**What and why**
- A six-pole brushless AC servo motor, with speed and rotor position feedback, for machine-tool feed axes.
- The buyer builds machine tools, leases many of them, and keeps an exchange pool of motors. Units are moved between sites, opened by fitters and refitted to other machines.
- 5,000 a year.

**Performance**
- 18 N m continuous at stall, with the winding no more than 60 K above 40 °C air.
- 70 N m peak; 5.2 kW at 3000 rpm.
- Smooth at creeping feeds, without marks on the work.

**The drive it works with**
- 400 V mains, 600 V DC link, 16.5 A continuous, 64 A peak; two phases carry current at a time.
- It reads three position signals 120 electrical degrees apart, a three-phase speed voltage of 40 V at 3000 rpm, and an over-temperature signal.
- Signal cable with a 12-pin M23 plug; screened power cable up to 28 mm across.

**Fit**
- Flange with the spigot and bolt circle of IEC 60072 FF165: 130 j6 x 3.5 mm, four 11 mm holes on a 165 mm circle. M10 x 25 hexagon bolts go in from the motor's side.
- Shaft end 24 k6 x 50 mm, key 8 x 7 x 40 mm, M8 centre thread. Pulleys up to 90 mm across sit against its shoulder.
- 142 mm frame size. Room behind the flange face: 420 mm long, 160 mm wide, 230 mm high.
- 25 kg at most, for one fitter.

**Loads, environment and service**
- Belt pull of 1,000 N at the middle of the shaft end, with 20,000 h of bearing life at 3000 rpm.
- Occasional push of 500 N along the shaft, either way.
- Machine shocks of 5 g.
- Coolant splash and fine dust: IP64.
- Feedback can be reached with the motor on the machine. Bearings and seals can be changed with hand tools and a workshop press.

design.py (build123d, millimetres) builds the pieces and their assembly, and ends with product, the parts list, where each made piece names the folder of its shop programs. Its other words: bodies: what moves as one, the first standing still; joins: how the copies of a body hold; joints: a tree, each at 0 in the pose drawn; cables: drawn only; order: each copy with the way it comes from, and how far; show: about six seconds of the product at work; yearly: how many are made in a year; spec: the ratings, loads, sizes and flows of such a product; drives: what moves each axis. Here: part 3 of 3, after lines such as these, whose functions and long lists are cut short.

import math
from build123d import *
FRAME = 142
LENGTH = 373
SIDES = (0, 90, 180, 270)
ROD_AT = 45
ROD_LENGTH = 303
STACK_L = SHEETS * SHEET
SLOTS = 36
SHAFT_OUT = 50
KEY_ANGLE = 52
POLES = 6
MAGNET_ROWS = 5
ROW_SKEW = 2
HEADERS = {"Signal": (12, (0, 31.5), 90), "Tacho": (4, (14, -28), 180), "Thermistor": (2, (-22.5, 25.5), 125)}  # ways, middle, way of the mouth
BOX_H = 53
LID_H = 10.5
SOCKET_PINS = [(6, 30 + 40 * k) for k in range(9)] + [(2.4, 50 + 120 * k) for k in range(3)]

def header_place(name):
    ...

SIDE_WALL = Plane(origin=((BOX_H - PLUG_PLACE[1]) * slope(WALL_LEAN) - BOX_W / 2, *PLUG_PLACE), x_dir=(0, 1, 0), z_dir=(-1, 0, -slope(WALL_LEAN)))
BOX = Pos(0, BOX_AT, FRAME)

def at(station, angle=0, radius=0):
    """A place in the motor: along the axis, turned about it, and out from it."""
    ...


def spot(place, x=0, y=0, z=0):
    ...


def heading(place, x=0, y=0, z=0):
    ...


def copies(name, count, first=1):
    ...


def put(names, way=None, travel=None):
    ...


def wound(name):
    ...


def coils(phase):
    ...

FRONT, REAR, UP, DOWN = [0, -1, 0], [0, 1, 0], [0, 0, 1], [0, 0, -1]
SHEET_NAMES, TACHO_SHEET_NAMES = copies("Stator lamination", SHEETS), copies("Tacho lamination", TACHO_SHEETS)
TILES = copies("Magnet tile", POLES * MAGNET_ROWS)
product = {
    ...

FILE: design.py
    # spring washers come captive on their screws, and the cleats' ends are closed under the press that packs the stack
    "order": [
        {"group": "wound stack", "steps": [
            put(SHEET_NAMES[0]), *[put(sheet, REAR, 2) for sheet in SHEET_NAMES[1:]],
            *[put(name, heading(at(0, a), 1), 8) for name, a in zip(copies("Cleat", 4), SIDES)], put(copies("Slot liner", SLOTS), REAR, STACK_L + 10),
            # the inserter draws each wedge in together with its coil
            put(copies("Slot wedge", SLOTS), REAR, STACK_L + 10),
            *coils("W"), put("Outer separator-1", FRONT, 25), put("Outer separator-2", REAR, 25),
            *coils("V"), put("Inner separator-1", FRONT, 25), put("Inner separator-2", REAR, 25),
            *coils("U"), put(["Thermistor-1", "Star point-1"], REAR, 10)]},
        {"group": "rotor", "steps": [
            put("Shaft-1"), *[put(name, FRONT, 300) for name in ("Balance disc-2", "Rotor core-1", "Balance disc-1")],
            *[put(name, heading(at(0, KEY_ANGLE + (k // POLES - MAGNET_ROWS // 2) * ROW_SKEW + k * 360 / POLES), 1), 10) for k, name in enumerate(TILES)],
            wound("Bandage-1"), put(["Bearing inner ring-1", "Bearing outer ring-1"], REAR, 50)]},
        # the cap is screwed down in the open shield; then the shaft is pressed through bearing and sleeve, with the sleeve on the anvil
        {"group": "drive end", "steps": [
            put("Drive shield-1"), put("Shaft seal-1", REAR, 70), put("Seal sleeve-1", REAR, 70), put(["Drive bearing inner ring-1", "Drive bearing outer ring-1"], REAR, 60),
            put("Bearing cap-1", REAR, 40), put(copies("Sealing ring", 4), FRONT, 20), put(copies("Cap screw", 4), FRONT, 55), put("@rotor", REAR, 120)]},
        # a dab of grease keeps the wave washer in its seat
        {"group": "rear end", "steps": [put("Rear shield-1"), put("Wave washer-1", FRONT, 70)]},
        {"group": "tacho rotor", "steps": [put("Tacho hub-1"), put("Tacho magnet-1", FRONT, 20), put("Position magnet-1", REAR, 10)]},
        {"group": "tacho stack", "steps": [put(TACHO_SHEET_NAMES[0]), *[put(sheet, REAR, 2) for sheet in TACHO_SHEET_NAMES[1:]], wound("Tacho winding-1")]},
        {"group": "board", "steps": [put("Sensor board-1"), put([f"{name} header-1" for name in HEADERS], REAR, 10)]},
        {"group": "tacho stator", "steps": [put("Tacho carrier-1"), put("@tacho stack", REAR, 40), put("@board", REAR, 10),
                                            put(copies("Spring washer M3", 3), REAR, 10), put(copies("Board screw", 3), REAR, 12)]},
        {"group": "cover", "steps": [put("Rear cover-1"), put("O-ring-3", FRONT, 10)]},
        {"group": "terminals", "steps": [put("Terminal board-1"), put(copies("Stud", 3), DOWN, 30), put(copies("Stud nut", 3), UP, 20)]},
        {"group": "box", "steps": [
            put("Terminal box-1"), {"put": ["Socket shell-1", "Socket gasket-1", "Socket insert-1", *copies("Socket pin", len(SOCKET_PINS))], "path": [[0, 32, 0], [0, 0, 45]]},
            put(copies("Socket screw", 4), FRONT, 30), put(["Gland body-1", "Gland O-ring-1", "Gland nut-1", "Gland seal-1"], FRONT, 15),
            put("Side plug-1", heading(BOX * Location(SIDE_WALL), 0, 0, 1), 15)]},
        put("Housing-1"), put("Dowel-1", FRONT, 15), put("Dowel-2", REAR, 15), put("@wound stack", REAR, 210),
        put("O-ring-1", FRONT, 20), put("O-ring-2", REAR, 20), put("@drive end", FRONT, 300), put("@rear end", REAR, 100), put("Grommet-1", REAR, 75),
        put(copies("Tie rod", 4), FRONT, ROD_AT + ROD_LENGTH + 5), put(copies("Tie rod washer", 4), FRONT, 60), put(copies("Tie rod nut", 4), FRONT, 60),
        put("Box gasket-1", UP, 10), put("@box", UP, 20), put(copies("Spring washer M5", 4, 5), UP, 60), put(copies("Box screw", 4), UP, 70),
        put("@terminals", UP, 50), put(copies("Spring washer M4", 2, 4), UP, 40), put(copies("Terminal board screw", 2), UP, 50),
        *[put([f"Lug-{k}", f"Lug sleeve-{k}"], UP, 30) for k in (1, 2, 3)], put(copies("Washer", 4), UP, 45), put(copies("Spring washer M5", 4, 9), UP, 45),
        put(copies("Stud nut", 3, 4), UP, 30), put("Earth screw-1", UP, 50),
        # the commutation is set against the voltage at the studs: coarsely by the hub on its taper, finely by the carrier in its seat
        put("@tacho rotor", REAR, 50), put("Spring washer M6-1", REAR, 25), put("Hub screw-1", REAR, 45), put("@tacho stator", REAR, 60),
        put(copies("Tacho clamp", 3), REAR, 55), put(copies("Spring washer M4", 3), REAR, 50), put(copies("Clamp screw", 3), REAR, 60),
        *[put(f"{name} plug-1", heading(at(0) * header_place(name), 1), 7) for name in HEADERS],
        put("@cover", REAR, 15), put(copies("Spring washer M5", 4), REAR, 15), put(copies("Cover screw", 4), REAR, 25),
        put("Lid gasket-1", UP, 10), put("Box lid-1", UP, 15), put(copies("Spring washer M4", 4, 6), UP, 10), put(copies("Lid screw", 4), UP, 25),
        put("Key-1", heading(at(0, KEY_ANGLE), 1), 10), put("Rating plate-1", [1, 0, 0], 10),
    ],
    "show": [{"move": {"rotor": 1080}, "seconds": 1.5}, {"move": {"rotor": 1440}, "seconds": 1.8, "steady": True}, {"move": {"rotor": 1530}, "seconds": 0.5},
             {"move": {"rotor": 1620}, "seconds": 0.5}, {"move": {"rotor": 0}, "seconds": 1.8}],
    "spec": {"size": [FRAME, LENGTH + SHAFT_OUT, FRAME + BOX_H + LID_H], "grams": 21000, "ip": 64, "volts": 400, "watts": 5200, "mates": [["Drive shield-1", "PCD 165"]],
             "loads": [{"joint": "rotor", "newton_metres": 70}, {"on": "Shaft-1", "newtons": 1000, "way": DOWN, "at": spot(at(-SHAFT_OUT / 2))}]},
}
